We need a four-axis SCARA arm to sell to machine builders, who bolt it into their own assembly and packing cells. They want to move parts of up to 20 kg at 800 mm reach, working on both sides of the column. Count on 600 a year. It's a middle-priced product: it has to beat the premium arms on price, but nobody forgives a sloppy one. The complaint we hear most about arms like this is cables that snag on fixtures or wear out.

What the cells ask for: at least 250° of swing at the shoulder, the tool able to come in to 250 mm from the shoulder axis, and at least 380 mm of lift. Speeds of 320°/s at the shoulder, 520°/s at the elbow and 900 mm/s on the lift. It should turn a load of 0.9 kg m² through half a turn in 0.6 s, press down with 250 N, and repeat within ±0.03 mm. The load mustn't drop when power goes, and a setter must be able to free the tool by hand. It shouldn't need teaching again after a month switched off. Drives must be replaceable without pulling the wiring out.

It stands on a 260 mm square pedestal with four M12 bolts on a 200 mm square. Keep it under 60 kg, and under 1,150 mm high with the tool raised. Tools clamp on a 25 mm h7 shaft. Customers need their own lines brought from the base to the outer arm: a 9-pin and a 15-pin D-sub, two 4 mm and two 6 mm air tubes. Our separate controller runs on 230 V and drives four motors with 2,550 W of output in all. The halls are dry and reach 40 °C; IP20 is enough.

## Design

## What 20 kg at 800 mm does to the shoulder

Stretched out, the payload alone tilts the shoulder with 20 × 9.81 × 0.8 = 157 N m. With the arms and their drives I estimate 330 N m at rest and 480 N m at speed. Pressing down with 250 N lifts the tip with 250 × 0.8 = 200 N m, which works against that weight.

Repeatability rules out ordinary gearing at shoulder and elbow. One arc minute of backlash moves the tip by 800 × 0.00029 = 0.23 mm, and the whole band is 0.06 mm. Both joints therefore get strain wave reducers.

## Keeping the cables inside

A hose arched from base to outer arm is cheap, but it is exactly what snags. The harness has to cross both joints on their axes. A hollow reducer would allow that, but it pushes the motor off the axis and adds a belt at each joint.

I keep the motor in line with the reducer and bring the harness in from the opposite side. A C-shaped duct reaches over the shoulder and another under the elbow. Each carries a hollow spigot with a 60 × 78 × 10 ball bearing, so each joint is held in a fork. At the shoulder this bearing sits about 138 mm from the reducer's own rollers. The rollers are rated for 580 N m and could bear the tilt alone; the fork adds stiffness, and its spigot leaves a 42 mm way for the cables.

The price is range, since a post stands behind each joint. A tie on either side of each joint gives the harness its own length to twist: 290 mm at the shoulder and 255 mm at the elbow.

## Splitting the reach into 350 and 450

Equal links of 400 mm would fold tighter, but the outer arm has to hold three drives and the elbow duct's post. That post is screwed down 149 to 192 mm from the elbow axis. With a 400 mm link it would land 208 to 251 mm from the quill, right under the roll drive at 220 mm. With 350 and 450 it clears. At 152° of elbow the tool still comes in to √(350² + 450² − 2 × 350 × 450 × cos 28°) = 216 mm.

## Shoulder and elbow drives

The shoulder has a 1 kW servo and an 80:1 reducer, good for 153 N m rated and 395 N m peak. I estimate the loaded, stretched arm at 25 kg m², so 395 / 25 gives 16 rad/s² and 320°/s in 0.35 s. The drive is set for 358°/s, which is 358 / 6 × 80 = 4,770 rpm at the motor.

The elbow has a 750 W servo and 50:1, for 90 N m rated and 220 N m peak. Against about 8 kg m² that reaches 520°/s in 0.33 s; its limit is 580°/s, or 4,830 rpm. Both servos are types that run to 5,000 rpm.

Both joints use the same size 32 reducer, so reducer plate, motor adapter, spigot and sleeve are each made 1,200 times a year. Neither joint needs a brake, as gravity doesn't turn it.

## One shaft that lifts and turns

A separate screw beside a splined shaft needs a carriage that travels the full stroke. A hollow ball screw spline does both jobs on one 25 mm shaft: one nut lifts it and another turns it.

The lift has a braked 400 W servo, 20 to 40 teeth and a 25 mm lead. It gives 540 N rated and 1,600 N peak, against about 23 × 9.81 = 225 N of payload and quill. Holding that weight asks 225 × 0.025 / 2π / 2 = 0.45 N m at the motor; its brake holds 1.5 N m. The lift's limit of 1,010 mm/s takes 1,010 / 25 × 60 × 2 = 4,850 rpm at the motor, so this servo too is a type that runs to 5,000 rpm.

The roll has the same servo, a 10:1 planetary head and 24 to 62 teeth, 25.8:1 in all. Its 50 N m peak pulls 50 / 0.0493 = 1,010 N in the belt, so that belt is 32 mm wide with steel cords, against 15 mm for the lift. The controller turns the lift nut along with the roll, so the quill keeps its height.

Fully lowered, the quill hangs about 550 mm below its nut. Alone it would bend 100 × 548³ / (3 × 206,000 × 14,000) = 1.9 mm under 100 N sideways. A 16 mm guide rod, tied to it by two plates, adds about a fifth to its stiffness.

## Castings for the links, moulds for the covers

Base, inner arm, tray and both ducts are hollow, with bosses inside, so they are cored sand castings in A356, milled where something seats. At 600 a year I don't expect die casting tools to pay. The cores ask for rounded inner corners and openings wide enough to clean out.

Hood, nose cover, duct caps and turret liner are injection moulded, with draft and walls of 2 to 3 mm. Turned and milled pieces are mostly 6061; panels and brackets are laser-cut steel. The stops are nitrile rubber. Servos, reducers, screw spline, gearhead, bearings, belts and connectors are bought.

## Building it and getting back in

The harness is tested on the bench and drawn into the inner arm first. Then come reducers, base, shoulder motor and shoulder duct, followed by tray, elbow motor and lower duct. The quill goes in from above with its nut and bridge. Hood, upper tie plate, rear panel and bottom lid close it.

Each joint motor comes out backward on four screws with its wave generator, while arms and harness stay put. The shoulder motor leaves through the bottom lid, so the robot must come off its pedestal. The hood lifts off over the upper tie plate once its own six screws, the user panel's ten and the turret liner's three are out, but the user panel under it hangs over the elbow motor and is best unplugged and laid aside first.

## Check against the brief

- Payload and reach: met by calculation; 350 + 450 = 800 mm, with 480 of 580 N m on the shoulder rollers.
- Swing, inner reach and lift: met one at a time, with 284°, 216 mm and 420 mm. With the shoulder swung to one side and the elbow folded the same way, the outer arm can meet the shoulder duct, so the controller keeps it out of there.
- Speeds: met one axis at a time with the quill raised, by the drives' limits of 358°/s, 580°/s and 1,010 mm/s. Missed with 20 kg on a fully lowered quill: at 320°/s the load pulls sideways with 20 × 0.8 × 5.59² = 500 N, which would bend the quill by about 8 mm. Heavy parts must travel raised, or slower. The controller must cap the speed by load and quill height; the caps have to be worked out, and cost cycle time.
- Half turn with 0.9 kg m²: met by calculation. 50 / 0.9 = 56 rad/s², up to 12.3 rad/s, takes 0.48 s before friction.
- Pressing with 250 N: met, 540 N rated.
- Repeatability of ±0.03 mm: to be tested.
- Load held without power: met, as the lift's brake holds 1.5 N m against 0.45 N m. Freeing by hand: to be tested. A button on the hood opens the brakes, but it needs the controller's 24 V, and the setter must support the load. To let it sink instead of fall, the controller keeps the windings of both quill motors shorted whenever they aren't driven, as the weight also turns the quill with 225 × 0.025 / 2π = 0.9 N m. That makes the quill stiffer to push and turn, so the test is of the force by hand as well as the sinking speed. With the power gone the button does nothing: freeing the tool then takes a 24 V supply that outlasts the mains, which isn't in the model yet and has to be asked of the buyer.
- A month switched off: met; a 3.6 Ah cell at 0.37 mA keeps the encoders for about 9,700 hours.
- Drives out with the wiring in place: met for motors and wave generators, with the two nuisances above. Met for the rest of a reducer too, with more work, since its joint must be opened. The reducer is 42 mm high and the castings stand 2 mm apart, so they must part by 42 − 2 = 40 mm, and somewhat more for the key. They do so once the motor is out, the duct's post unscrewed and the harness unplugged, in the base for the shoulder and under the hood for the elbow; it stays in the inner arm and both ducts.
- Pedestal: met; the foot is 235 × 224 mm with 15 mm holes for M12 on the 200 mm square.
- Mass and height: met, with 54 kg and 1,045 mm at the upper stop.
- Tool shaft and customer lines: met as asked.
- Controller: met; 1,000 + 750 + 2 × 400 = 2,550 W, with 200 V class servos.
- IP20: met by drawing at the moving quill, where a floor in the turret leaves gaps of 1 to 1.5 mm above the belts; the finger test remains.
- 40 °C: to be tested. The hood has no vents, and about 100 W must leave through the tray.
- Cables: met for snagging, as the harness runs inside from base to hood; their life is to be tested.
- Price: not costed; the casting patterns and moulds are the fixed cost to watch.

The weakest point is a runaway. At full speed the payload alone carries ½ × 20 × 0.8² × 6.25² = 250 J about the shoulder, and its pads take about 65 J. The elbow's thin bumpers take about 10 J. I have kept the range rather than fit thicker rubber, so the controller's limits and dynamic braking must act first. The elbow needs a safety-rated limit in the controller on its speed against the angle left, to stop it short of its bumpers; its braking has to be tested.

At the shoulder the need is missed. Its stops need a longer stroke, for ½ × 25 × 6.25² = 490 J plus the drive's push, and have 284 − 250 = 34° of swing to spend. That is 17° a side, or 155 × 0.297 = 46 mm where the arm meets them. With 395 × 0.297 = 117 J from the drive they must take about 610 J, at 610 / 0.046 = 13,000 N on average. What can give that far beside the post has to be worked out, and whether the post, its screws and the arm's waist bear the force.

The model below still has the short pads. Its release waits for the new stops, the speed caps and the test of the elbow's braking. It also waits for the other tests and the costing named above, and for the buyer's answer on whether their controller can run the elbow's limit, the speed caps, the keep-out at the shoulder duct and the shorted windings, and can supply 24 V for the brakes when the mains are gone.

design.py (build123d, millimetres) builds the pieces and their assembly, and ends with product, the parts list, where each made piece names the folder of its shop programs. Its other words: bodies: what moves as one, the first standing still; joins: how the copies of a body hold; joints: a tree, each at 0 in the pose drawn; flexible: thin and springy; stops: copies that meet at the end of a range; couples: gears, screws, belts and cables; cables: drawn only; order: each copy with the way it comes from, and how far; show: about six seconds of the product at work; stands: false if it is held, hung or bolted down; mounted: what a wall, door or bench holds; carries: the load of its use; yearly: how many are made in a year; spec: the ratings, loads, sizes and flows of such a product; drives: what moves each axis; tools: tool points with their payload; unit: two parts of one bought reducer or screw. Part 1 of 4:

FILE: design.py
"""Four-axis SCARA for 20 kg and 800 mm reach, with both horizontal joints held in forks and the harness inside."""

import math
from functools import cache

from build123d import *


# Axes. The links keep the robot's heights; base and inner arm have x = 0 on the shoulder, the outer arm on the quill.
INNER, OUTER, STROKE, OVERTRAVEL = 350, 450, 420, 5
SHOULDER_RANGE, SHOULDER_STOP, ELBOW_RANGE, ELBOW_STOP, ROLL_RANGE = 142, 144, 152, 152.5, 360
LEAD_IN, PLAY = 0.5, 0.04
STOCK, CORE_R = 3, 4  # a casting's allowance, and the radius of its cored corners
PITCH = {3: 0.5, 4: 0.7, 5: 0.8, 6: 1, 8: 1.25, 10: 1.5}
TAP_DRILL = {3: 2.5, 4: 3.3, 5: 4.2, 6: 5, 8: 6.8, 10: 8.5}
CLEAR = {3: 3.4, 4: 4.5, 5: 5.5, 6: 6.6, 8: 9, 10: 11}
SHEET = 2
# Bore, outside and fitted height of the washers that keep short screws tight
LOCK_WASHER, NOSE_WASHER = {3: (3.2, 5.5, 0.45), 4: (4.3, 7, 0.5)}, (4.3, 8, 0.5)
CENTRE = [(0, 0)]


def ring(circle, count, first=0, x=0):
    """Places on a bolt circle."""
    turns = [math.radians(first + 360 * k / count) for k in range(count)]
    return [(x + circle / 2 * math.cos(t), circle / 2 * math.sin(t)) for t in turns]


def paired(*spots):
    """Each place with its mirror image across y = 0."""
    return [(x, side * y) for x, y in spots for side in ((-1, 1) if y else (1,))]


# Joint drive, the same at shoulder and elbow; z = 0 is the face of the circular spline
# The reducer is a size 32 hat unit. Its crossed roller ring bears 580 N m; the stretched arm with 20 kg tilts it with 330 at rest and 480 at speed.
SPLINE_D, SPLINE_BORE, SPLINE_THREAD, SPLINE_CIRCLE = 110, 84, 13, 100
OUTPUT_D, OUTPUT_BACK, OUTPUT_FACE, OUTPUT_THREAD, DIAPHRAGM_ROOM = 142, 17, 42, 12, 2
SPLINE_SCREWS, OUTPUT_SCREWS = ring(SPLINE_CIRCLE, 16, 11.25), ring(132, 12, 15)
SPLINE_RING, OUTPUT_RING, ADAPTER_RING = (87, 1.5), (116, 2), (80, 2)  # O-rings: bore and cord
GROOVE = {1.5: (2, 1.15), 2: (2.7, 1.5)}  # cord: width and depth of its groove
REDUCER_D, REDUCER_FLANGE, REDUCER_PLATE, REDUCER_RIM, REDUCER_CIRCLE = 138, 7, 14, (114, 3), 125
REDUCER_SCREWS, EARTH_SCREW = ring(REDUCER_CIRCLE, 12, 15), [(REDUCER_CIRCLE / 2, 0)]
SPLINE_SINK_D, SPLINE_SEAT = 9.5, -8.5
DECK_BORE, DECK_PLAY, DECK_HIGH, WELL_D, BASE_WELL_D = 112, 0.15, 26, 146, 148
ADAPTER_D, ADAPTER_HIGH, ADAPTER_NOSE, ADAPTER_GROOVE, ADAPTER_SCREWS = 111, 32, -6, -10, ring(SPLINE_CIRCLE, 4, 22.5)
CHAMBER_D, CHAMBER_FLOOR = 70, -21.5
GREASE_PORTS, GREASE_THREAD, GREASE_WAY, GREASE_SLANT = ring(SPLINE_CIRCLE, 2, -90), 10, 4, 20  # inlet and outlet, 10 from the motor's sides
SEAL_D, SEAL_WIDE, SEAL_BACK_D = 30, 5, 24
HUB_D, HUB_FLANGE_D, HUB_WAY, HUB_FOOT, HUB_FLANGE_LOW, HUB_SEAT, HUB_TOP = 36, 56, 16, -16, -7, 8, 13.5
GENERATOR_LOW, GENERATOR_TOP = 2, 12
OLDHAM_LOW, OLDHAM_CIRCLE, OLDHAM_LUG, OLDHAM_FLOAT = -3, 47, (6, 8, 2.5), 0.3  # the float takes up the 0.06 of the three pilots, and their run-out
OLDHAM_END_PLAY = 0.2  # under the hub's collar and over each lug
KEY_WIDE, KEY_LONG, KEY_TOP, KEYWAY_TO = 6, 16, 12, 12.3
END_WASHER, END_WASHER_D, END_THREAD = 2, {5: 18, 6: 22}, {5: 12.5, 6: 16}  # ISO 7094, on shaft ends tapped to DIN 332 D
MARK_WIDE, MARK_LONG = 4, 6  # zero marks: a key of 4 slides into the slots of both links when a joint is at 0
SHOULDER_DRIVE_Z, ELBOW_DRIVE_Z = 280, 491
SHOULDER_RATIO, ELBOW_RATIO = 80, 50

# Servo frames: square, pilot, bolt circle, screw, flange, shaft, shaft length
FRAME_80 = dict(side=80, pilot=70, circle=90, screw=6, flange=8, shaft=19, reach=35)
FRAME_60 = dict(side=60, pilot=50, circle=70, screw=5, flange=7, shaft=14, reach=30)
SHOULDER_STATOR, ELBOW_STATOR, SMALL_STATOR, BRAKE_LONG, ENCODER_LONG = 94, 73, 68, 27, 24
MOTOR_PILOT, SOCKET_HIGH, PLUG_HIGH, PLUG_BACK, PLUG_SIZE, PLUG_GRIP = 3, 5, 12, 13, (16, 20), 0.02
BIG_MOTOR_SCREWS, SMALL_MOTOR_SCREWS = ring(FRAME_80["circle"], 4, 45), ring(FRAME_60["circle"], 4, 45)
MOTOR_THREAD = 13.5
POWER_NOSE, ENCODER_NOSE, BRAKE_NOSE = (10, 14), (7, 16), (12, 12)  # each is too wide or too long for the other two sockets

# Second support of each joint; z = 0 is the duct's face toward the inner arm
SUPPORT_BORE, SUPPORT_D, SUPPORT_WIDE, SUPPORT_SHOULDER_D = 60, 78, 10, 73
FORK_GAP, SUPPORT_TOP, WAVE_HIGH = 3, -8.5, 1.5
SUPPORT_SEAT = -SUPPORT_TOP + SUPPORT_WIDE + WAVE_HIGH - FORK_GAP
SPIGOT_D, SPIGOT_BORE, SPIGOT_FLANGE_D, SPIGOT_FLANGE, SPIGOT_END = 66, 48, 92, 4, -20
SPIGOT_PLAY, JOURNAL_D, JOURNAL_RELIEF = 1.5, SUPPORT_BORE + 0.01, (59.4, 2)  # the play takes up the errors of the dowelled duct; the journal is k5
SPIGOT_SCREWS, SLEEVE_SCREWS, SLEEVE_THREAD = ring(79, 4, 45), ring(56, 2, 90), 7
SLEEVE_BORE, SLEEVE_PLAY, SLEEVE_RIM_D, SLEEVE_RIM, SLEEVE_END = 42, 0.2, 66, 3, -24

# Base
FOOT_FRONT, FOOT_REAR, FOOT_HALF, FOOT_CORNER, FOOT_PAD, FOOT_HIGH = -100, 135, 112, 15, 24, 35
FOOT_MIDDLE, FOOT_SQUARE, FOOT_HOLE = 17, 200, 15
FOOT_HOLES = paired(*[(FOOT_MIDDLE + way * FOOT_SQUARE / 2, FOOT_SQUARE / 2) for way in (-1, 1)])
FOOT_DOWEL_X, FOOT_DOWEL, FOOT_SLOT_Y, FOOT_SLOT_LONG = FOOT_REAR - 197, 8, 98.5, 11
FOOT_SIDE_HOLES, FOOT_REAR_HOLES, FOOT_HOLE_Z, FOOT_THREAD = (-40, 70), (-55, 55), 16, 16
RELIEF, RELIEF_HALF, RELIEF_FROM, RELIEF_TO = 4, 62, -40, 74
FOOT_POCKETS, POCKET_DEEP = [(-30, 22, 92, 104), (28, 58, 87, 104), (107, 127, 3, 47)], 12
ROUND_POCKETS, ROUND_POCKET_D = paired((-86, 46)), 14
BASE_TOP, BASE_REAR, BASE_WALL, BASE_FLOOR, BASE_ROOF = 313, 208, 8, 20, 303
BASE_ROWS = [(BASE_FLOOR, 6, 105, 58), (BASE_TOP, 0, 83, 41)]  # height, centre, radius, half width at the rear
KNEE_Z = 120
SLOPE = math.degrees(math.atan2(BASE_REAR - FOOT_REAR, KNEE_Z - FOOT_HIGH))
LID_SEAT, LID_R, LID_REAR, LID_HALF, LID_RIM = 5.5, 84, 97, 67, 13
LID_SCREWS = paired((-58, 52), (24, 74), (91, 40))
REAR_WINDOW = [(52, 46), (33, 122), (25, 297)]  # half width and height

# Rear panel: places are (across, down from the knee) on the slope, (across, height) above it
PANEL_TOP, PANEL_TOP_HALF, PANEL_KNEE_HALF, PANEL_SLOPE_LONG, PANEL_END_HALF = 304, 38, 47, 108, 69
PANEL_SCREWS = [(side * y, z) for y, z in ((32, 298), (37, 208), (41, 130)) for side in (-1, 1)]
PANEL_SLOPE_SCREWS = [(-62, 101), (62, 101)]
BATTERY_Z, BATTERY_COVER, BATTERY_WINDOW, BATTERY_SCREWS = 256, (40, 78), (34, 60), [(-15, 35), (15, -35)]
BATTERY_POSTS, BATTERY_BOARD, CELL_X = paired((-10.5, 24)), (32, 58), -5.5
REAR_DSUB_Z, REAR_AIR_Z, REAR_AIR_Y = (204, 184), (164, 144), 18
SOCKET_DOWN, SOCKET_PLATE, SOCKET_WINDOW = 51, (77, 58), (68, 44)
SOCKET_SCREWS = paired((-34, 24), (34, 24))
SIGNAL_Y, SIGNAL_D, POWER_Y, POWER_D = -19, 20, 16, 25
DSUB = {9: (31, 25, 17, 19.3), 15: (39, 33.3, 25, 27.5)}  # IEC 60807 shells E and A: flange, screw spacing, mating shell, rear shell
DSUB_BACK_HIGH, DSUB_PLAY = 10.7, 0.9
AIR = {4: (12, 14), 6: (14, 17)}  # tube: thread, across flats
CLINCH_D, STANDOFF_LONG, BOARD, JACK_HOLE, JACK_STUD = 4.2, 8, 1.6, 3.1, 6  # self-clinching M3 nuts and standoffs take the same hole
STUD_D, STUD_LONG, SOCKET_STUD = 4, 10, (-3, 15)  # flush studs; the coat is masked round them
BAR_DOWN, BAR_STUDS, BAR_SIZE, BAR_EAR, BAR_HOLE = 87, [(-38, 0), (38, 0)], (62, 9, 9), 3, (3.4, 7)  # the earth bar
BAR_WAYS = [(6 * k - 27, 0) for k in range(10)]

# The harness ends in plugs, on a plate behind the rear panel and on a leg of the user panel
PLUG_PLATE, PLUG_PLATE_STUDS = [(34, 90), (34, 110), (30, 122), (27, 211)], [(0, 130), (-23, 204), (23, 204)]  # half width and height
LINE_NOSES = dict(motor=(25, 8), encoder=(27, 6), brake=(10, 10), small=(16, 9), large=(26, 7))  # the wider, the thinner, so that each fits its own socket only
BASE_LINES = dict(motor=(16.5, 103), encoder=(-16.5, 103), brake=(8, 146), small=(0, 185), large=(0, 166))
HOOD_LINES = dict(small=(0, 12), large=(0, -10))
LINE_WALL, LINE_DEEP, LINE_BACK, LINE_GRIP, LINE_PLAY = 1.2, 8, 12, 10, 0.2
EAR_THICK, EAR_SLIT, EAR_BARB = 0.8, 1, 0.6

# Inner arm
ARM_LOW, ARM_TOP, ARM_BELLY, ARM_CHAMFER, ARM_WALL = 315, 456, 354, 7, 7
ARM_ELBOW_LOW, ARM_ROOT_LOW, ARM_RISE, ARM_RISE_R = 350.5, 324, (-96, -200), 90
WAIST, SHOULDER_RING_R, ELBOW_RING_R = 55, 81.5, 75
WAIST_WALL = 10  # the side walls swell to this at the waist, which the stops of both joints meet
ARM_ROWS = [(ARM_LOW, 82, 77.5), (380, 81.5, 79), (ARM_TOP - ARM_CHAMFER, 77, 77.5)]  # height, hub radius at shoulder and elbow
SCOOP = [(-322, 322), (-305, 356), (-285, 391), (-262, 404), (-215, 404), (-168, 404), (-128, 384), (-90, 326), (-76, 296)]
SCOOP_LEAN = 0.2
BELLY_BEVEL = [(-318, 76, 355), (-290, 56, 355), (-255, 45, 355), (-215, 41, 354), (-165, 38, 345), (-115, 46, 331), (-90, 58, 326), (-60, 72, 325)]  # where it leaves the belly
EYE_HOLES, EYE_SEAT_D, EYE_SEAT, EYE_THREAD = [(-130, 0), (-210, 0)], 26, 1.5, 16
HUB_FLOOR, ARM_PAD_D, ARM_EARTH, EARTH_BOSS_D, EARTH_BOSS, EARTH_THREAD = 18, 120, [(-INNER - 18, 0)], 16, 5, 12
ARM_ANCHOR, ARM_ANCHOR_SCREWS, ARM_TIE_X, ARM_BOSS_D, ARM_BOSS = (-58, -13, -27, 27), paired((-18, 22)), -51, 12, 3  # one in each hub
BRAID_WALL, BRAID_PAST, BRAID_KNEES = 1, 6, (-75, -270)  # the liner between their ties

# Ducts and their caps; x runs from the joint's axis to the post
SHOULDER_DUCT_Z, ELBOW_DUCT_Z = ARM_TOP + FORK_GAP, ARM_ELBOW_LOW - FORK_GAP
HEAD_ROWS = [(0, 0, 75, 198, 35), (19, 0, 68, 196.8, 34.5), (25.5, 1, 64, 196.4, 34)]  # height, centre, radius, rear, half width there
HEAD_TOP, HEAD_FLOOR, HEAD_ROOM = HEAD_ROWS[-1][0], 10, (3, 52, 190, 23)
POST_FRONT, POST_NOSE, POST_WEDGE, POST_LEAN, POST_FLARE, POST_WALL, POST_SOLE = 140, 8, 180 - ELBOW_STOP, 0.064, 0.03, 5, 23
POST_CORNER, DUCT_CORNER, POST_BLEND, POST_LIP = 8, 2, 5, 1.5
PAD_WALL, BUMPER_WALL = 8, 7  # the posts' noses and slanted walls, which back the shoulder's pads and the elbow's bumpers
POST_SCREWS, POST_DOWELS, POST_THREAD = paired((149, 0), (192, 23.5)), paired((199, 11)), 17
WAY_X, WAY_D, DOWEL_D, DOWEL_LONG = 175, 34, 5, 14
DOWEL_DEEP, DOWEL_SLOT = DOWEL_LONG / 2 + 1, 6  # of two dowels, one meets a hole and the other a slot
CAP_FLANGE, CAP_WALL, CAP_TOP = 2.5, 2.5, 57.8
GATE_RELIEF, CAP_GATE_X = (4, 14, 0.6), HEAD_ROWS[-1][3] - 0.6  # width, length and depth of the pocket under a cover's gate
CAP_SCREWS, CAP_THREAD = paired((-55, 0), (0, 58.5), (82, 47.5), (176, 31)), 8
DOME_ROWS = [(HEAD_TOP, 5, 54, 195.4, 22.5), (60, 5, 41, 192, 16)]
CROWN = [(-60, 47.5), (55, CAP_TOP), (165, 49.5), (186, 43.5), (200, 31)]
SIDE_PAD_X, SIDE_PAD_Y, SIDE_PAD_Z, SIDE_PAD_SPAN, ACCESSORY_THREAD = 83, 59, 10, 12, 8
STOP_PAD, STOP_PAD_THICK, STOP_PAD_AT, STOP_PAD_Z, STOP_PAD_SPAN = (32, 66), (21, 28.5), 29, -88.5, 41  # thicker at the rear, to lie along the arm at its stop
BUMPER, BUMPER_AT, BUMPER_Z, PAD_CORNER = (28, 55, 5), 35, -65, 5
ELBOW_RELIEF = 2.5  # the elbow post's nose and slanted faces stand back, which leaves the bumper room to give
ANCHOR_X, ANCHOR_Z, ANCHOR_SCREWS, ANCHOR_SIZE, TIE_HALF, TIE_LOOP, TIE_CORNER = 135, 23, paired((0, 24)), (12, 58), 18, 24, 8
POST_BEND, JOINT_BEND = 30, 40  # radii of the harness

# Outer arm: its outline at the seam, and the rows (height, front, rear, half width, pinch toward the nose) of tray and hood
HULL = [(-70, 0), (-68, 22), (-59, 42), (-39, 58), (0, 70), (62, 82), (150, 94), (252, 102), (350, 107), (450, 97), (494, 86), (517, 76), (533, 57), (539, 28), (540, 0)]
SEAM, TRAY_LOW, NOSE_LOW, COVER_LOW, TRAY_WALL, TRAY_FLOOR = 559, 468, 443, 416, 6, 474
SEAM_GAP = (1, 1.2)  # the shadow gap under the hood's rim: its width and height
TRAY_ROWS = [(COVER_LOW, -58, 519, 92, 0.06), (NOSE_LOW, -61, 524, 97, 0.06), (TRAY_LOW, -63, 528, 100, 0.06), (SEAM, -70, 540, 107, 0)]
TRAY_FLANK, TRAY_HEEL_R = (TRAY_LOW, -67, 528.5, 101, 0), 80  # the row that the upper flank runs down to, and the sole's round end at the elbow
CREASE = [(-70, 515), (195, 504), (225, 496), (270, 470), (540, 470)]  # x and height of the edge under which the flank leans in
NOSE_ROWS = [(COVER_LOW, 78, 26, 74), (TRAY_LOW, 84, 33, 84)]  # height, centre and radius of the rear end, half width ahead of the nose
NOSE_PAD_X, NOSE_PAD_HALF, NOSE_PAD_HOLES = -64, 13, [(y, z) for y in (-6, 6) for z in (450, 470)]
TRAY_RING_R, TRAY_RING_LOW, TRAY_POST_SEAT, TRAY_POST_PAD, TOWER_R = 77, 458, 464, 480, 80
UNDER_PADS, UNDER_PAD_LOW, UNDER_THREAD = [(80, 100, 59), (195, 225, 68)], 466, 6
UNDER_HOLES = paired(*[(x, y) for a, b, y in UNDER_PADS for x in (a, b)])
HOOD_SCREWS, HOOD_SCREW_SEAT, NOTCH_TOP, NOTCH_WIDE, SINK_D = paired((60, 67), (230, 87), (429, 84)), 540, 490, 10, 8
COVER_SCREWS, COVER_WALL, COVER_LUG, COVER_THREAD = paired((-38, 35), (34, 39), (103, 0)), 2.5, 3, 10
COVER_GATE_X = TRAY_ROWS[1][1] + 1
HOOD_WALL = 3
SPACERS, SPACER_FLATS, SPACER_STUD, SPACER_THREAD = (40, 60, 80), 7, 6, 9  # they keep the hood's bosses short
HOOD_ROWS = [(SEAM, -70, 540, 107), (587, -66, 536.5, 105), (612, -52, 533.5, 103), (636, -11, 531, 100), (660, 35, 528, 95.5), (684, 90, 523, 88),
             (704, 147, 514, 79), (719, 197, 503, 68), (729, 242, 489, 56), (734.5, 288, 471, 46), (737, 330, 453, 38)]
TURRET_TOP, TURRET_FOOT, TURRET_DRAFT, TURRET_BLEND = 702, 570, 1.2, 5
TURRET = [(-31, -26, 20), (82, 0, 28), (-31, 26, 20)]  # the circles at its corners
TURRET_SCREWS, TURRET_GAP, LINER_WALL, LINER_LOW, LINER_TAPER = paired((-35, 35), (101, 0)), 5, 2, 586.5, 2
BAY_FROM, BAY_TO, BAY_HALF, BAY_FLOOR, BAY_WINDOW, BAY_CORNERS = 272, 459, 33, 722, (290, 442, 22), (24, 10)
BAY_SCREWS = paired((278, 0), (285, 22), (328, 28), (394, 28), (450, 0), (450, 23))
USER_Z, USER_THICK, USER_PANEL = BAY_FLOOR - HOOD_WALL, 3, (268, 462, 36)
USER_AIR, BUTTON_X, LAMP_X, USER_DSUB_X, BUTTON_D = {4: (300, 9.5), 6: (324, 11)}, 349, 373, (400, 426), 16
LEG_X, LEG_WIDE, LEG_Y, LEG_TOE, LEG_LIP, LEG_SCREW_SPAN, LEG_FOOT_Y, LEG_TOP_Y = 360, 50, 40, 65, 22, 28, 54, 28
BRAKE_BOARD, BRAKE_BOARD_Z, BRAKE_POSTS = (48, 70), 625, paired((-19, 30), (19, 30))

# Quill and its frame
QUILL_D, QUILL_BORE, QUILL_TIP, QUILL_TOP, QUILL_LEAD, QUILL_FREE = 25, 18, 304.5, 1039.5, 25, 32
ROD_X, ROD_D, ROD_LONG = 70, 15.97, 700  # the rod is 16 g6 once it is chromed
TIE_THICK, TIE_R, TIE_END_R, TIE_SPLIT, TIE_BORE = 14, 30, 18.5, 0.5, 35
TIE_LOW, TIE_TOP = QUILL_TIP + QUILL_FREE, QUILL_TOP - 2
TIE_BEARING_D, TIE_BEARING_WIDE, TIE_SEAT_D = 37, 7, 36.99
TIE_M3, TIE_M4, TIE_M3_DEEP = paired((-21.5, 15), (21.5, 15)), paired((48, 15)), 6
ROD_SCREW_Y, ROD_SCREW_SEAT, ROD_SCREW_SINK, ROD_THREAD = 11.5, 8, 6, 10
COLLAR_D, COLLAR_WIDE = 40, 10
CLIP_BORE, CLIP_THICK, CLIP_GROOVE, CLIP_BAND, CLIP_LUG = 23.9, 1.2, 1.3, 3, 4.4  # DIN 471; it backs bearing and collar at each stop
RIBBED_D, RIBBED_LOW, RIBBED_GROOVES, QUILL_WAY, ROD_WAY = 55, TIE_LOW + TIE_THICK + COLLAR_WIDE + OVERTRAVEL, (376, 386, 396), 27, 19
RIBBED_GROOVE, RIBBED_BULGE = (2, 1.5), 2
COLLAR_SEAT_D, COLLAR_SEAT_LOW, COLLAR_SEAT_FLANGE, COLLAR_SEAT_PILOT, COLLAR_SEAT_ROOM = 62, COVER_LOW + COVER_WALL + 0.5, 5, (59.3, 1.5), (56, 5)

# Nuts, belts and their drives
NUT_D, NUT_FLANGE_D, NUT_FLANGE, NUT_BODY, NUT_SCREWS = 66, 86, 9, 25, ring(75, 6, 30)
SPLINE_SLEEVE_D, SPLINE_SLEEVE_END, ROLL_SCREWS = 52, 35, ring(44, 6)
SCREW_SLEEVE_D, SCREW_SLEEVE_END, LIFT_SCREWS = 50, 29, ring(38, 6)
SLEEVE_OUT, NUT_THREAD = 11, 14
BALL_D, BALL_CIRCLE, BALL_ROWS, BALLS = 4.8, 57, (-2, 16), 24
BUSHING_BORE, BUSHING_D, BUSHING_LONG, BUSHING_FLANGE, BUSHING_SCREWS = 16, 28, 70, 6, ring(38, 4, 45, ROD_X)
BRIDGE_THICK, BRIDGE_SCREWS, BRIDGE_DOWELS, BOSS_THREAD = 19, paired((-45, 38), (42, 56)), paired((26, 56)), 16
BRIDGE_SEAT, SLEEVE_ROOM_D, SLEEVE_ROOM, BUFFER_SEAT = 8, 58, 11.5, 1.5
BRIDGE_TOP, SCREW_NUT_Z = SEAM + BRIDGE_THICK, SEAM + BRIDGE_SEAT - NUT_FLANGE
BUFFER_BORE, BUFFER_D, BUFFER_LOW, BUFFER_TOP = 28, 46, BRIDGE_TOP - BUFFER_SEAT, TIE_TOP - TIE_THICK - COLLAR_WIDE - STROKE - OVERTRAVEL
BELT_PITCH, BELT_BACK, BELT_LINE = 5, 1.7, 0.57
TOOTH_DEEP, TOOTH_R, TOOTH_FLANK, TOOTH_TIP_R = 2.16, 1.55, 6, 0.48  # groove of an HTD 5M pulley, ISO 13050
AT_BACK, AT_LINE, AT_FLOOR, AT_DEEP, AT_FLANK = 1.5, 0.61, 2.7, 1.1, 25  # belt and groove AT5, ISO 17396
# The lift belt pulls 240 N at its peak. The roll belt pulls 610 N rated and 1010 N at its peak; its 11 teeth in mesh bear 1140 N, and each span has 600 N of preload.
LIFT_BELT, ROLL_BELT, LIFT_MARGIN, ROLL_MARGIN = 15, 32, 2.5, 1.5
MOTOR_TEETH, LIFT_TEETH, GEAR_TEETH, ROLL_TEETH, GEAR_RATIO = 20, 40, 24, 62, 10
LIFT_X, ROLL_X = 136.6, 220.4  # centres for belts 425-5M and AT5-660
LIFT_WIDE, ROLL_WIDE = LIFT_BELT + 2 * LIFT_MARGIN, ROLL_BELT + 2 * ROLL_MARGIN
LIFT_PILOT, ROLL_PILOT, ROLL_WEB, ROLL_POCKET_D = 2, 3.5, 18, 58
LIFT_PULLEY_Z, ROLL_PULLEY_Z = SCREW_NUT_Z - SCREW_SLEEVE_END + LIFT_PILOT - LIFT_WIDE, NOSE_LOW + SPLINE_SLEEVE_END - ROLL_PILOT
PULLEY_FLOOR, PULLEY_ROOMS = TRAY_FLOOR - 1, [(103, [(0, 0)]), (50, [(ROLL_X, 0)])]  # the tray is milled under both roll pulleys, and round the belt
PLATE_THICK, PLATE_SIZE, PLATE_SCREWS, PLATE_TRAVEL = 6, (70, 134), paired((-20, 54), (20, 54)), 6
ECCENTRIC_D, ECCENTRIC_THROW, ECCENTRIC_LOW, ECCENTRIC_FLATS, ECCENTRIC_HEAD, ECCENTRIC_PLAY = 14, 2.5, -5.5, 19, 5, 0.3
LIFT_PLATE_Z, ROLL_PLATE_Z = LIFT_PULLEY_Z + FRAME_60["reach"] - PLATE_THICK, 512
GEARHEAD_70 = dict(side=70, pilot=52, circle=62, shaft=16, reach=36)
GEAR_LONG, GEAR_PILOT_HIGH, GEAR_THREAD, GEAR_SCREWS = 70, 5, 10, ring(GEARHEAD_70["circle"], 4, 45)
TOWER_TOP = ELBOW_DRIVE_Z + DECK_HIGH
LEG_FEET = paired(*[(LEG_X + way * LEG_SCREW_SPAN / 2, LEG_FOOT_Y) for way in (-1, 1)])
LEG_TOPS = paired(*[(LEG_X + way * LEG_SCREW_SPAN / 2, LEG_TOP_Y) for way in (-1, 1)])
SHOULDER_POST, ELBOW_POST = SHOULDER_DUCT_Z - BASE_TOP, TRAY_POST_SEAT - ELBOW_DUCT_Z

CUT, KEEP = Mode.SUBTRACT, Mode.INTERSECT
STANDING = (Align.CENTER, Align.CENTER, Align.MIN)
FLIP = Rot(0, 180, 0)


# ---------------------------------------------------------------- features that many pieces share

def shifted(spots, x, way=1):
    return [(x + way * a, b) for a, b in spots]


def places(spots, z, down=False, on=Location()):
    """A place at each spot on the height z; its own z axis leaves the face."""
    return [on * Pos(x, y, z) * (FLIP if down else Location()) for x, y in spots]


def polygon(points, plane=Plane.XY, radius=0):
    with BuildSketch(plane) as sketch:
        Polygon(*points, align=None)
        if radius:
            fillet(sketch.vertices(), radius)
    return sketch.sketch


def rounded(x0, x1, y0, y1, radius, z=0):
    return polygon([(x0, y0), (x1, y0), (x1, y1), (x0, y1)], Plane.XY.offset(z), radius)


def centred(size, radius, z=0):
    return rounded(-size[0] / 2, size[0] / 2, -size[1] / 2, size[1] / 2, radius, z)


def girdle(circles, z=0, grow=0):
    """The outline of a band round circles (x, y, r) that are listed against the clock."""
    discs = [(Vector(x, y), r + grow) for x, y, r in circles]
    ways = []
    for (a, ra), (b, rb) in zip(discs, discs[1:] + discs[:1]):
        ways.append(math.atan2((b - a).Y, (b - a).X) - math.acos((ra - rb) / (b - a).length))
    with BuildSketch(Plane.XY.offset(z)) as sketch:
        with BuildLine():
            for k, ((a, ra), (b, rb)) in enumerate(zip(discs, discs[1:] + discs[:1])):
                sweep = (ways[k] - ways[k - 1]) % math.tau
                start, middle, end = [Vector(math.cos(t), math.sin(t)) for t in (ways[k - 1], ways[k - 1] + sweep / 2, ways[k])]
                ThreePointArc(a + start * ra, a + middle * ra, a + end * ra)
                Line(a + end * ra, b + end * rb)
        make_face()
    return sketch.sketch


def teardrop(z, centre, radius, rear, half, corner=0, crown=0):
    """A circle with two tangents that run back to a straight rear edge; crown is that edge's draft."""
    turn = math.atan2(half, rear - centre) + math.acos(radius / math.hypot(half, rear - centre))
    x, y = centre + radius * math.cos(turn), radius * math.sin(turn)
    with BuildSketch(Plane.XY.offset(z)) as sketch:
        with BuildLine():
            ThreePointArc((x, y), (centre - radius, 0), (x, -y))
            Polyline((x, -y), (rear, -half), *([(rear + crown, 0)] if crown else []), (rear, half), (x, y))
        make_face()
        if corner:
            fillet([v for v in sketch.vertices() if abs(v.X - rear) < 1e-4], corner)
    return sketch.sketch


def slab(sketch, z0, z1, mode=Mode.ADD):
    extrude(Pos(0, 0, z0) * sketch, z1 - z0, dir=(0, 0, 1), mode=mode)


def across(points, half=300, mode=Mode.ADD, radius=0):
    """A side profile (x, z), drawn through from one side to the other."""
    extrude(polygon(points, Plane.XZ, radius), half, both=True, mode=mode)


def block(x0, x1, y0, y1, z0, z1, mode=Mode.ADD):
    with Locations(((x0 + x1) / 2, (y0 + y1) / 2, (z0 + z1) / 2)):
        Box(abs(x1 - x0), abs(y1 - y0), abs(z1 - z0), mode=mode)


def boss(d, z0, z1, spots=CENTRE, mode=Mode.ADD):
    with Locations(*places(spots, min(z0, z1))):
        Cylinder(d / 2, abs(z1 - z0), align=STANDING, mode=mode)


def bore(d, z0, z1, spots=CENTRE):
    boss(d, z0, z1, spots, CUT)


def turned(profile):
    """A profile (radius, z), revolved about z."""
    revolve(polygon(profile, Plane.XZ), Axis.Z)


@cache
def revolved(*profile):
    with BuildPart() as tool:
        turned(profile)
    return tool.part


def sink(tool, at):
    with Locations(*at):
        add(tool, mode=CUT)


def seat(d, mouth, floor, spots=CENTRE, lead=LEAD_IN):
    """A fitting bore with a lead-in at its mouth."""
    r, deep = d / 2, abs(mouth - floor)
    sink(revolved((0, 0), (0, -deep), (r, -deep), (r, -lead), (r + lead, 0)), places(spots, mouth, mouth < floor))


def drill_depth(size, thread):
    return thread + 2.5 * PITCH[size]


def tapped(size, thread, at):
    """A blind thread with its deeper drilled hole."""
    core, deep = TAP_DRILL[size] / 2, drill_depth(size, thread)
    sink(revolved((0, 2), (0, -deep - core * math.tan(math.radians(20))), (core, -deep), (core, -thread), (size / 2, -thread), (size / 2, 2)), at)


def dowelled(deep, at):
    """A blind H7 hole for a dowel, with its deeper drilled hole."""
    r, core = DOWEL_D / 2, DOWEL_D / 2 - 0.1
    sink(revolved((0, 2), (0, -deep - 1 - core * math.tan(math.radians(20))), (core, -deep - 1), (core, -deep), (r, -deep), (r, 2)), at)


def dowel_slot(spot):
    """H7 across, and long toward the other dowel, so that it only clocks the piece."""
    with BuildSketch() as slot:
        with Locations(spot):
            SlotOverall(DOWEL_SLOT, DOWEL_D, rotation=90)
    return slot.sketch


def gate_relief(x, face, way):
    """Room in a seat for what is left of a cover's gate; way points into the metal."""
    wide, long, deep = GATE_RELIEF
    with BuildSketch(Plane.XY.offset(face)) as slot:
        with Locations((x, 0)):
            SlotOverall(long, wide, rotation=90)
    extrude(slot.sketch, deep, dir=(0, 0, way), mode=CUT)


def drilled(d, deep, at):
    sink(revolved((0, 2), (0, -deep), (d / 2, -deep), (d / 2, 2)), at)


def countersink(size, deep=8):
    """For ISO 10642."""
    head, hole = 1.13 * size, CLEAR[size] / 2
    return revolved((0, 1), (0, -deep), (hole, -deep), (hole, hole - head), (head, 0), (head, 1))


def hexagon(flats, z0, z1, mode=Mode.ADD):
    slab(polygon(ring(flats / math.cos(math.pi / 6), 6)), z0, z1, mode)


def notch(spot, wide, z, way):
    """A slot from a screw's place out through the wall."""
    with BuildSketch(Plane.XY.offset(z)) as sketch:
        with Locations(Pos(*spot) * Rot(0, 0, way) * Pos(20, 0)):
            SlotCenterToCenter(40, wide)
    return sketch.sketch


def zero_mark(spot, z0, z1):
    slab(notch(spot, MARK_WIDE, 0, -90), min(z0, z1), max(z0, z1), CUT)


def facing(at, way):
    """A place whose z axis points along way."""
    return Plane(origin=at, z_dir=way).location


# ---------------------------------------------------------------- base

REAR_FACE = Plane((BASE_REAR, 0, 0), x_dir=(0, 1, 0), z_dir=(1, 0, 0)).location
SLOPE_FACE = REAR_FACE * Pos(0, KNEE_Z) * Rot(SLOPE, 0, 0)
PANEL_PLACES = places(PANEL_SCREWS, 0, on=REAR_FACE) + places([(y, -s) for y, s in PANEL_SLOPE_SCREWS], 0, on=SLOPE_FACE)
FOOT_THREADS = [facing((x, side * FOOT_HALF, FOOT_HOLE_Z), (0, side, 0)) for x in FOOT_SIDE_HOLES for side in (-1, 1)]
FOOT_THREADS += [facing((FOOT_REAR, y, FOOT_HOLE_Z), (1, 0, 0)) for y in FOOT_REAR_HOLES]
LID_THREAD, PANEL_THREAD = 9, 10
BASE_DECK, BASE_DECK_LOW = SHOULDER_DRIVE_Z - REDUCER_FLANGE, SHOULDER_DRIVE_Z - DECK_HIGH
SHOULDER_MARK, ELBOW_MARK_Y = (0, 0.5 - SHOULDER_RING_R), -TRAY_RING_R


def base_outline(z, inset=0):
    (z0, *low), (z1, *high) = BASE_ROWS
    centre, radius, half = [a + (b - a) * (z - z0) / (z1 - z0) for a, b in zip(low, high)]
    tail = 10 + 0.03 * (BASE_TOP - z)  # runs on past the rear faces
    return teardrop(z, centre, radius - inset, BASE_REAR + tail, half - 0.22 * tail - inset)


def rear_waste(wall, mode=CUT):
    """All that lies behind the rear faces, and a wall inside them."""
    rise = wall * math.tan(math.radians(SLOPE / 2))
    across([(BASE_REAR - wall, 400), (BASE_REAR - wall, KNEE_Z + rise), (FOOT_REAR - wall, FOOT_HIGH + rise), (FOOT_REAR - wall, -20), (300, -20), (300, 400)], mode=mode)


def lid_outline(grow=0):
    return teardrop(0, 0, LID_R + grow, LID_REAR + grow, LID_HALF + 0.8 * grow, 10 + max(grow, 0))


@cache
def base_block(stock=0):
    """The base's outside before its rear and underside are cut; stock is the casting's allowance on the faces that are milled."""
    with BuildPart() as skin:
        foot = (FOOT_FRONT, FOOT_REAR, -FOOT_HALF, FOOT_HALF)
        loft([rounded(*foot, FOOT_CORNER, -stock), rounded(foot[0] + 0.7, foot[1] - 0.7, foot[2] + 0.7, foot[3] - 0.7, FOOT_CORNER - 0.7, FOOT_HIGH)], ruled=True)
        sink(revolved((114, FOOT_HIGH + 1), (137, FOOT_PAD + 2), (170, FOOT_PAD + 2), (170, FOOT_HIGH + 1)), [Pos(FOOT_MIDDLE, 0)])
        for side in (-1, 1):  # seats of the floor bolts
            slab(rounded(-150, -53, side * 80, side * 150, 22), FOOT_PAD, FOOT_HIGH + 1, CUT)
            slab(rounded(92, 190, side * 86, side * 150, 16), FOOT_PAD, FOOT_HIGH + 1, CUT)
        loft([base_outline(BASE_FLOOR), base_outline(BASE_TOP + stock)], ruled=True)
        with BuildPart():  # the heel under the rear
            loft([base_outline(-stock), base_outline(BASE_FLOOR)], ruled=True)
            block(-120, FOOT_REAR - 5, -120, 120, -10, FOOT_HIGH, CUT)
    return skin.part


@cache
def base_waste(stock=0):
    """What a core takes from the block, under the foot and behind the rear faces."""
    with BuildPart() as waste:
        block(-110, 140, -RELIEF_HALF, RELIEF_HALF, -10, RELIEF)  # it stands on four corner pads
        block(RELIEF_FROM, RELIEF_TO, -120, 120, -10, RELIEF)
        if stock:
            slab(lid_outline(-1), LID_SEAT - stock, RELIEF + 1, CUT)
        for side in (-1, 1):
            for x0, x1, y0, y1 in FOOT_POCKETS:
                slab(rounded(x0, x1, side * y0, side * y1, 3), 0, POCKET_DEEP)
        boss(ROUND_POCKET_D, 0, POCKET_DEEP, ROUND_POCKETS)
        rear_waste(0, Mode.ADD)
        with Locations(REAR_FACE * Pos(0, KNEE_Z) * Rot(SLOPE / 2, 0, 0) * Pos(0, 0, -1.2)):  # room for the panel's bend
            Box(200, 40, 10, align=STANDING)
    return waste.part


@cache
def base_room(stock=0):
    """The cored inside, with its three openings."""
    with BuildPart() as room:
        loft([base_outline(BASE_FLOOR, BASE_WALL), base_outline(BASE_ROOF, BASE_WALL)], ruled=True)
        rear_waste(BASE_WALL)
        block(-110, 40, -110, 110, BASE_DECK_LOW, BASE_TOP, CUT)  # deck and wall of the reducer's well
        fillet(room.edges().filter_by(lambda e: not (abs(e.center().X - 40) < 1 and abs(e.center().Z - BASE_DECK_LOW) < 1)), CORE_R)
        bore(BASE_WELL_D + 2 * BASE_WALL, BASE_DECK_LOW, BASE_TOP)
        boss(18, BASE_ROOF - 2 * CORE_R, BASE_ROOF, POST_SCREWS[1:])
        for y in FOOT_REAR_HOLES:
            slab(rounded(FOOT_REAR - 24, FOOT_REAR + 10, y - 9, y + 9, 8), FOOT_HOLE_Z, FOOT_HOLE_Z + 10, CUT)
        slab(lid_outline(-LID_RIM), -10, BASE_FLOOR + 1)
        window = [(-y, z) for y, z in REAR_WINDOW[::-1]] + REAR_WINDOW
        extrude(polygon(window, Plane.YZ.offset(FOOT_REAR - 5), 6), 85, dir=(1, 0, 0))
        boss(DECK_BORE - 2 * stock, BASE_DECK_LOW - 1, BASE_TOP)
        boss(BASE_WELL_D - 2 * stock, BASE_DECK + stock, BASE_TOP + 10)
    return room.part


def make_base():
    with BuildPart() as base:
        add(base_block())
        add(base_waste(), mode=CUT)
        add(base_room(), mode=CUT)
        slab(lid_outline(0.5), 0, LID_SEAT, CUT)
        seat(BASE_WELL_D, BASE_TOP, BASE_TOP - 2)
        seat(DECK_BORE, BASE_DECK, BASE_DECK - 2)
        zero_mark(SHOULDER_MARK, BASE_TOP, BASE_TOP - MARK_LONG)
        bore(6, BASE_DECK_LOW - 1, BASE_DECK, REDUCER_SCREWS + EARTH_SCREW)
        bore(CLEAR[8], BASE_ROOF - 1, BASE_TOP, POST_SCREWS)
        dowelled(DOWEL_LONG / 2, places(POST_DOWELS, BASE_TOP))
        seat(WAY_D, BASE_TOP, BASE_ROOF - 1, [(WAY_X, 0)])
        bore(FOOT_HOLE, 0, FOOT_HIGH, FOOT_HOLES)
        bore(FOOT_DOWEL, 0, FOOT_HIGH, [(FOOT_DOWEL_X, -FOOT_SQUARE / 2)])  # 8 H7
        with BuildSketch():
            with Locations((FOOT_DOWEL_X, FOOT_SLOT_Y)):
                SlotOverall(FOOT_SLOT_LONG, FOOT_DOWEL, rotation=90)
        extrude(amount=FOOT_HIGH, mode=CUT)
        tapped(4, LID_THREAD, places(LID_SCREWS, LID_SEAT, True))
        tapped(4, PANEL_THREAD, PANEL_PLACES)
        tapped(8, FOOT_THREAD, FOOT_THREADS)
    return base.part


# ---------------------------------------------------------------- inner arm

SHOULDER_SEAT, ELBOW_SEAT = SHOULDER_DRIVE_Z + OUTPUT_FACE, ELBOW_DRIVE_Z - OUTPUT_FACE
ELBOW = [(-INNER, 0)]
ARM_EARTH_Z = ELBOW_SEAT - HUB_FLOOR - EARTH_BOSS
ANCHOR_LOW, ANCHOR_HIGH = SHOULDER_SEAT + HUB_FLOOR + ARM_BOSS, ELBOW_SEAT - HUB_FLOOR - ARM_BOSS
ARM_ANCHORS = [Pos(0, 0, ANCHOR_LOW), Pos(-INNER, 0, ANCHOR_HIGH) * FLIP]
ARM_ANCHOR_HOLES = [place for anchor in ARM_ANCHORS for place in places(ARM_ANCHOR_SCREWS, 0, on=anchor)]
CAST_DRAFT = math.tan(math.radians(1.1))


def waist_arc(shoulder, elbow, waist=WAIST):
    """Where the waist lies, and the radius of the hollow arc that touches both hubs."""
    low, high = 0, INNER
    for _ in range(40):
        x = (low + high) / 2
        near, far = [(run ** 2 + waist ** 2 - r ** 2) / (2 * (r - waist)) for run, r in ((x, shoulder), (INNER - x, elbow))]
        low, high = (x, high) if near < far else (low, x)
    return -x, near


def arm_outline(z, shoulder, elbow, inset=0, waist=WAIST):
    x, radius = waist_arc(shoulder, elbow, waist)
    centre = Vector(x, waist + radius)
    a = centre.normalized() * (shoulder - inset)
    b = Vector(-INNER, 0) + (centre + Vector(INNER, 0)).normalized() * (elbow - inset)
    with BuildSketch(Plane.XY.offset(z)) as sketch:
        with BuildLine():
            ThreePointArc((a.X, -a.Y), (shoulder - inset, 0), a)
            ThreePointArc(a, (x, waist - inset), b)
            ThreePointArc(b, (-INNER - elbow + inset, 0), (b.X, -b.Y))
            ThreePointArc((b.X, -b.Y), (x, inset - waist), (a.X, -a.Y))
        make_face()
    return sketch.sketch


def scoops(inset):
    """The leaning facets under the waist, on both sides."""
    middle, radius = waist_arc(*ARM_ROWS[1][1:])
    foot = 300
    edge = [(x, WAIST + (x - middle) ** 2 / (2 * radius) - inset - SCOOP_LEAN * (z - foot)) for x, z in SCOOP]
    for side in (-1, 1):
        with BuildSketch(Plane.XY.offset(foot)) as sketch:
            with BuildLine():
                Spline(*[(x, side * y) for x, y in edge])
                Polyline(*[(x, side * y) for x, y in (edge[-1], (edge[-1][0], 120), (edge[0][0], 120), edge[0])])
            make_face()
        extrude(sketch.sketch, 125, dir=(0, side * SCOOP_LEAN, 1), mode=CUT)


def belly_bevels():
    """Along both lower edges of the waist; they run out at the hubs."""
    for side in (-1, 1):
        loft([polygon([(side * (y - 4), z - 4), (side * (y + 14), z - 4), (side * (y + 14), z + 14)][::side], Plane.YZ.offset(x)) for x, y, z in BELLY_BEVEL], mode=CUT)


def drafted(profile, radius=0):
    """Cuts away what lies under a side profile; the face rises toward both sides, for draft."""
    for side in (-1, 1):
        extrude(polygon(profile, Plane.XZ, radius), 100, dir=(0, side, CAST_DRAFT), mode=CUT)


def arm_top():
    return arm_outline(ARM_TOP, *ARM_ROWS[-1][1:], inset=0.7 * ARM_CHAMFER)


@cache
def arm_skin(stock=0):
    with BuildPart() as skin:
        loft([arm_outline(*row) for row in ARM_ROWS])
        loft([arm_outline(*ARM_ROWS[-1]), arm_top()], ruled=True)
        scoops(0)
        drafted([(200, 100), (200, ARM_ROOT_LOW), (ARM_RISE[0], ARM_ROOT_LOW), (ARM_RISE[1], ARM_BELLY), (-550, ARM_BELLY), (-550, 100)], ARM_RISE_R)
        belly_bevels()
        boss(2 * SHOULDER_RING_R - 1, ARM_LOW - stock, ARM_ROOT_LOW + 3)
        boss(2 * ELBOW_RING_R, ARM_ELBOW_LOW - stock, ARM_BELLY + 3, ELBOW)
        pads = ARM_TOP + EYE_SEAT + stock  # the casting rests on its pads, which are all of this height
        boss(2 * TRAY_RING_R, ARM_TOP - ARM_CHAMFER - 1, pads if stock else ARM_TOP, ELBOW)
        boss(EYE_SEAT_D, ARM_TOP - 1, pads, EYE_HOLES)
        if stock:
            boss(ARM_PAD_D, ARM_TOP - 1, pads)
    return skin.part

@cache
def arm_room(stock=0):
    low, roof, belly = SHOULDER_SEAT + HUB_FLOOR, ARM_TOP - ARM_WALL - 2, ARM_BELLY + ARM_WALL + 1
    under = ELBOW_SEAT - HUB_FLOOR
    with BuildPart() as room:
        loft([arm_outline(*row, inset=ARM_WALL, waist=WAIST + ARM_WALL - WAIST_WALL) for row in ARM_ROWS])
        scoops(WAIST_WALL)
        across([(100, low), (-74, low), (-84, ARM_ROOT_LOW + 9), (ARM_RISE[0], ARM_ROOT_LOW + 9), (ARM_RISE[1], belly), (-450, belly),
                (-450, under), (76 - INNER, under), (92 - INNER, roof), (100, roof)], mode=KEEP, radius=6)
        fillet(room.edges().filter_by(lambda e: e.bounding_box().min.Z > under - 1 and not (e.geom_type == GeomType.LINE and abs(e.center().Y) < 1)), CORE_R)
        bore(SUPPORT_D + 18, ARM_TOP - 22, ARM_TOP)  # bearing bosses
        bore(SUPPORT_D + 18, ARM_ELBOW_LOW, ARM_ELBOW_LOW + 22, ELBOW)
        bore(22, ARM_TOP - 26, ARM_TOP, EYE_HOLES)
        bore(EARTH_BOSS_D, ARM_EARTH_Z - stock, ELBOW_SEAT, ARM_EARTH)
        bore(ARM_BOSS_D, SHOULDER_SEAT, ANCHOR_LOW + stock, ARM_ANCHOR_SCREWS)
        bore(ARM_BOSS_D, ANCHOR_HIGH - stock, ELBOW_SEAT, shifted(ARM_ANCHOR_SCREWS, -INNER, -1))
        boss(SUPPORT_SHOULDER_D - 2 * stock, ARM_TOP - 30, ARM_TOP + 10)
        boss(SUPPORT_SHOULDER_D - 2 * stock, ARM_ELBOW_LOW - 10, ARM_ELBOW_LOW + 30, ELBOW)
    return room.part


def make_inner_arm():
    with BuildPart() as arm:
        add(arm_skin())
        add(arm_room(), mode=CUT)
        for spot, way, face, floor, back in ((CENTRE, 1, ARM_LOW, SHOULDER_SEAT, ARM_TOP), (ELBOW, -1, ARM_TOP, ELBOW_SEAT, ARM_ELBOW_LOW)):
            seat(OUTPUT_D, face, floor, spot)  # the reducer's output ring is sunk into the hub
            bore(SPLINE_D, floor, floor + way * DIAPHRAGM_ROOM, spot)
            tapped(5, OUTPUT_THREAD, places(shifted(OUTPUT_SCREWS, spot[0][0]), floor, way > 0))
            seat(SUPPORT_D, back, back - way * SUPPORT_SEAT, spot)
        tapped(8, EYE_THREAD, places(EYE_HOLES, ARM_TOP + EYE_SEAT))
        tapped(6, EARTH_THREAD, places(ARM_EARTH, ARM_EARTH_Z, True))
        tapped(4, ACCESSORY_THREAD, ARM_ANCHOR_HOLES)
        zero_mark(SHOULDER_MARK, ARM_LOW, ARM_LOW + MARK_LONG)
        zero_mark((-INNER, ELBOW_MARK_Y), ARM_TOP, ARM_TOP - MARK_LONG)
    return arm.part


# ---------------------------------------------------------------- ducts and caps

WEDGE, POST_BACK = math.radians(POST_WEDGE), {SHOULDER_POST: 0, ELBOW_POST: ELBOW_RELIEF}
WEDGE_WALL = {SHOULDER_POST: PAD_WALL, ELBOW_POST: BUMPER_WALL}
SIDE_PADS = [Plane((SIDE_PAD_X, side * SIDE_PAD_Y, SIDE_PAD_Z), x_dir=(1, -side * 0.2, 0), z_dir=(0.2, side, 0)).location for side in (-1, 1)]
SIDE_PAD_HOLES = [pad * Pos(way * SIDE_PAD_SPAN / 2, 0) for pad in SIDE_PADS for way in (-1, 1)]
ANCHOR_SEAT, ANCHOR_PAST = 16, 3  # the anchor's milled seat, and how far past its screws it runs
ANCHOR_BOSSES = shifted(ANCHOR_SCREWS, ANCHOR_X)


def on_wedge(along, z):
    """A place on each slanted face of the post, with its y axis upright."""
    x, y = POST_FRONT + along * math.cos(WEDGE), POST_NOSE + along * math.sin(WEDGE)
    return [Plane((x, side * y, z), x_dir=(-side * math.cos(WEDGE), -math.sin(WEDGE), 0), z_dir=(-math.sin(WEDGE), side * math.cos(WEDGE), 0)).location for side in (-1, 1)]


STOP_PADS = [pad * Rot(0, 0, turn) for pad, turn in zip(on_wedge(STOP_PAD_AT, STOP_PAD_Z), (0, 180))]
STOP_PAD_SCREWS = [(0, -STOP_PAD_SPAN / 2), (0, STOP_PAD_SPAN / 2)]
STOP_PAD_HOLES = [place for pad in STOP_PADS for place in places(STOP_PAD_SCREWS, 0, on=pad)]
STOP_PAD_SINK_D, STOP_PAD_SEAT = 9.5, 4


def post_outline(z, flare=0):
    """flare moves the nose and the slanted faces outward; where they move inward, the sides follow."""
    rear, half = HEAD_ROWS[0][3] - POST_LEAN * z, HEAD_ROWS[0][4] + 0.4 - POST_FLARE * z + 0.6 * min(flare, 0)
    front, nose = POST_FRONT - flare, POST_NOSE + flare * math.tan(math.pi / 4 - WEDGE / 2)
    upper = [(front, nose), (front + (half - nose) / math.tan(WEDGE), half), (rear - 0.2, half - 0.02 * (rear - front) / 2)]
    with BuildSketch(Plane.XY.offset(z)) as sketch:
        Polygon((front - 0.06 * nose, 0), *[(x, -y) for x, y in upper], (rear + 0.5, 0), *upper[::-1], align=None)
        fillet([v for v in sketch.vertices() if abs(v.X - front) < 1e-4], POST_CORNER)
        fillet([v for v in sketch.vertices() if abs(v.X - upper[-1][0]) < 1e-4], DUCT_CORNER)
    return sketch.sketch


def post_blend(z, way, back):
    """The hollow blend with which the post meets the face at z; way points along the post."""
    turns = [math.radians(turn) for turn in (15, 40, 65, 90)]
    return [post_outline(z + way * POST_BLEND * (1 - math.cos(t)), POST_BLEND * (1 - math.sin(t)) - back) for t in turns]


def post_hollow(z, inset):
    front, rear = POST_FRONT + inset, HEAD_ROWS[0][3] - POST_LEAN * z - POST_WALL
    upper = [(x, POST_NOSE - inset / math.cos(WEDGE) + (x - POST_FRONT) * math.tan(WEDGE)) for x in (front, rear)]
    return polygon([*[(x, -y) for x, y in upper], *upper[::-1]], Plane.XY.offset(z), 3)


@cache
def duct_skin(post, stock=0):
    with BuildPart() as skin:
        rows = HEAD_ROWS + [(HEAD_TOP + stock, *HEAD_ROWS[-1][1:])] * bool(stock)
        loft([teardrop(*row, DUCT_CORNER, 0.7) for row in rows], ruled=True)
        drafted([(-90, -10), (-90, 0), (210, 0), (210, -10)])
        foot, neck = post_blend(POST_LIP - post, 1, POST_BACK[post]), post_blend(0, -1, POST_BACK[post])
        flare = POST_BLEND * (1 - math.sin(math.radians(15))) - POST_BACK[post]
        for sections in ([post_outline(-post - stock, flare), foot[0]], foot, [foot[-1], neck[-1]], neck, [neck[0], post_outline(2, flare)]):
            loft(sections)
        for pad in SIDE_PADS:  # accessory pads
            loft([pad * centred((22, 9), 4.4), pad * centred((28, 14), 6.9, -7)], ruled=True)
    return skin.part


@cache
def duct_room(post, stock=0):
    with BuildPart() as room:
        slab(teardrop(0, *HEAD_ROOM, 6), HEAD_FLOOR, HEAD_TOP + 10)
        fillet(room.edges().group_by(Axis.Z)[0], 2)
        for x, y in ANCHOR_BOSSES:
            slab(notch((x, y), 10, 0, math.copysign(90, y)), 0, min(ANCHOR_Z + stock, HEAD_TOP), CUT)
        if stock:
            bore(SPIGOT_FLANGE_D + 1, 0, HEAD_FLOOR + stock)
        loft([post_hollow(z, POST_BACK[post] + WEDGE_WALL[post]) for z in (POST_SOLE - post, HEAD_FLOOR + 2)], ruled=True)
        boss(WAY_D, -post - 10, POST_SOLE - post + 1, [(WAY_X, 0)])
        boss(SPIGOT_D - 2 * stock, -10, HEAD_FLOOR + stock + 1)
    return room.part


def duct(post):
    with BuildPart() as part:
        add(duct_skin(post))
        add(duct_room(post), mode=CUT)
        seat(SPIGOT_D, HEAD_FLOOR, HEAD_FLOOR - 2)
        bore(5, -1, HEAD_FLOOR, SPIGOT_SCREWS)
        for x, y in ANCHOR_BOSSES:
            slab(notch((x, y + math.copysign(ANCHOR_PAST, y)), ANCHOR_SEAT, 0, -math.copysign(90, y)), ANCHOR_Z, HEAD_TOP, CUT)
        tapped(3, CAP_THREAD, places(CAP_SCREWS, HEAD_TOP))
        tapped(4, ACCESSORY_THREAD, places(ANCHOR_BOSSES, ANCHOR_Z) + SIDE_PAD_HOLES)
        tapped(8, POST_THREAD, places(POST_SCREWS, -post, True))
        dowelled(DOWEL_DEEP, places(POST_DOWELS[:1], -post, True))
        slab(dowel_slot(POST_DOWELS[1]), -post, DOWEL_DEEP - post, CUT)
        gate_relief(CAP_GATE_X, HEAD_TOP, -1)
        if post == SHOULDER_POST:
            drilled(4, PAD_WALL + 1, STOP_PAD_HOLES)
    return part.part


def make_shoulder_duct():
    return duct(SHOULDER_POST)


def make_elbow_duct():
    return duct(ELBOW_POST)


@cache
def dome(wall):
    """The cap's dome, or with a wall the room inside it."""
    crown, far = [(x - wall * (k > 2) * 0.6, z - wall) for k, (x, z) in enumerate(CROWN)], -400
    with BuildPart() as part:
        loft([teardrop(z - bool(wall), centre, r - wall, rear - wall, half - wall) for z, centre, r, rear, half in DOME_ROWS], ruled=True)
        with BuildSketch(Plane.XZ):
            with BuildLine():
                Spline(*crown)
                Polyline(crown[-1], (crown[-1][0], 0), (crown[0][0], 0), crown[0])
            make_face()
        arch = Axis((0, 0, far), (1, 0, 0))
        revolve(part.pending_faces[0].rotate(arch, -10), arch, 20, mode=KEEP)
        fillet(part.edges().filter_by(lambda e: e.bounding_box().min.Z > HEAD_TOP + 3), 4 - wall)
    return part.part


@cache
def cap_skin():
    _, centre, radius, rear, half = HEAD_ROWS[-1]
    with BuildPart() as skin:
        loft([teardrop(HEAD_TOP, centre, radius, rear + 0.4, half, DUCT_CORNER), teardrop(HEAD_TOP + CAP_FLANGE, centre, radius - 1.2, rear, half - 0.5, DUCT_CORNER)], ruled=True)
        add(dome(0))
        sink(countersink(3), places(CAP_SCREWS, HEAD_TOP + CAP_FLANGE))
    return skin.part


def make_duct_cap():
    with BuildPart() as cap:
        add(cap_skin())
        add(dome(CAP_WALL), mode=CUT)
    return cap.part


# ---------------------------------------------------------------- outer arm

KNEE = [(OUTER, 0)]
TRAY_DECK = ELBOW_DRIVE_Z + REDUCER_FLANGE
NOSE_PAD_THREADS = [facing((NOSE_PAD_X, y, z), (-1, 0, 0)) for y, z in NOSE_PAD_HOLES]
LIFT_BOSSES, ROLL_BOSSES = shifted(PLATE_SCREWS, LIFT_X), shifted(PLATE_SCREWS, ROLL_X)
TRAY_POST_SCREWS, TRAY_POST_DOWELS, TRAY_WAY = shifted(POST_SCREWS, OUTER, -1), shifted(POST_DOWELS, OUTER, -1), [(OUTER - WAY_X, 0)]
POST_SEAT_FROM, POST_SEAT_TO, POST_SEAT_HALF = 238, 316, 42


HULL_RUNS = [sum(math.dist(a, b) for a, b in zip(HULL[:k], HULL[1:])) for k in range(len(HULL))]
TRAY_RUNS = [a + (b - a) * k / 4 for a, b in zip(HULL_RUNS, HULL_RUNS[1:]) for k in range(4)] + HULL_RUNS[-1:]


def both_sides(points, runs, pace=1):
    """A closed outline through the points of its half on +y."""
    return Wire([Edge.make_spline([Vector(x, side * y, z) for x, y, z in points], [Vector(0, side * pace), Vector(0, -side * pace)], parameters=runs, scale=False) for side in (1, -1)])


def hull(z, front, rear, half, pinch=0, heel=0):
    """The outer arm's outline, stretched to a row; heel is the radius about the elbow to which its rear corners are drawn in."""
    x0, x1, widest = HULL[0][0], HULL[-1][0], max(y for _, y in HULL)
    along = [(x - x0) / (x1 - x0) for x, _ in HULL]
    points = [Vector(front + t * (rear - front), y * half / widest * (1 - pinch * min(max((0.7 - t) / 0.4, 0), 1)), z) for t, (_, y) in zip(along, HULL)]
    elbow = Vector(OUTER, 0, z)
    points = [elbow + (p - elbow).normalized() * heel if heel and p.X > OUTER and (p - elbow).length > heel else p for p in points]
    return Face(both_sides(points, HULL_RUNS, half / widest * (1 - pinch)))


@cache
def tray_ribs():
    """Lines up the tray's flank, each from the sole over the crease to the seam."""
    rows = [hull(*TRAY_ROWS[2], TRAY_HEEL_R), hull(*TRAY_FLANK, TRAY_HEEL_R + 0.5), hull(*TRAY_ROWS[3])]
    curves = [row.edges().sort_by(Axis.Y)[-1].geom_adaptor() for row in rows]
    ribs = []
    for run in TRAY_RUNS:
        sole, flank, seam = [Vector(curve.Value(run)) for curve in curves]
        (x0, z0), (x1, z1) = next(pair for pair in zip(CREASE, CREASE[1:]) if seam.X < pair[1][0] + 1)
        high = z0 + (z1 - z0) * (seam.X - x0) / (x1 - x0)
        ribs.append((sole, flank + (seam - flank) * (high - TRAY_LOW) / (SEAM - TRAY_LOW), seam))
    return ribs


def tray_inside(z, wall):
    """The tray's outline at a height, moved inward by a wall."""
    spans = [rib[:2] if z < rib[1].Z else rib[1:] for rib in tray_ribs()]
    points = [a + (b - a) * (z - a.Z) / (b.Z - a.Z) for a, b in spans]
    outline = both_sides(points, TRAY_RUNS).edges().sort_by(Axis.Y)[-1]
    return Face(both_sides([p + outline.tangent_at(p).cross(Vector(0, 0, wall)) for p in points[::4]], HULL_RUNS, 0.8))


def nose_wedge(z, inset=0):
    (z0, *low), (z1, *high) = NOSE_ROWS
    centre, radius, half = [a + (b - a) * (z - z0) / (z1 - z0) for a, b in zip(low, high)]
    return girdle([(-55, 0, half), (centre, 0, radius)], z, -inset)
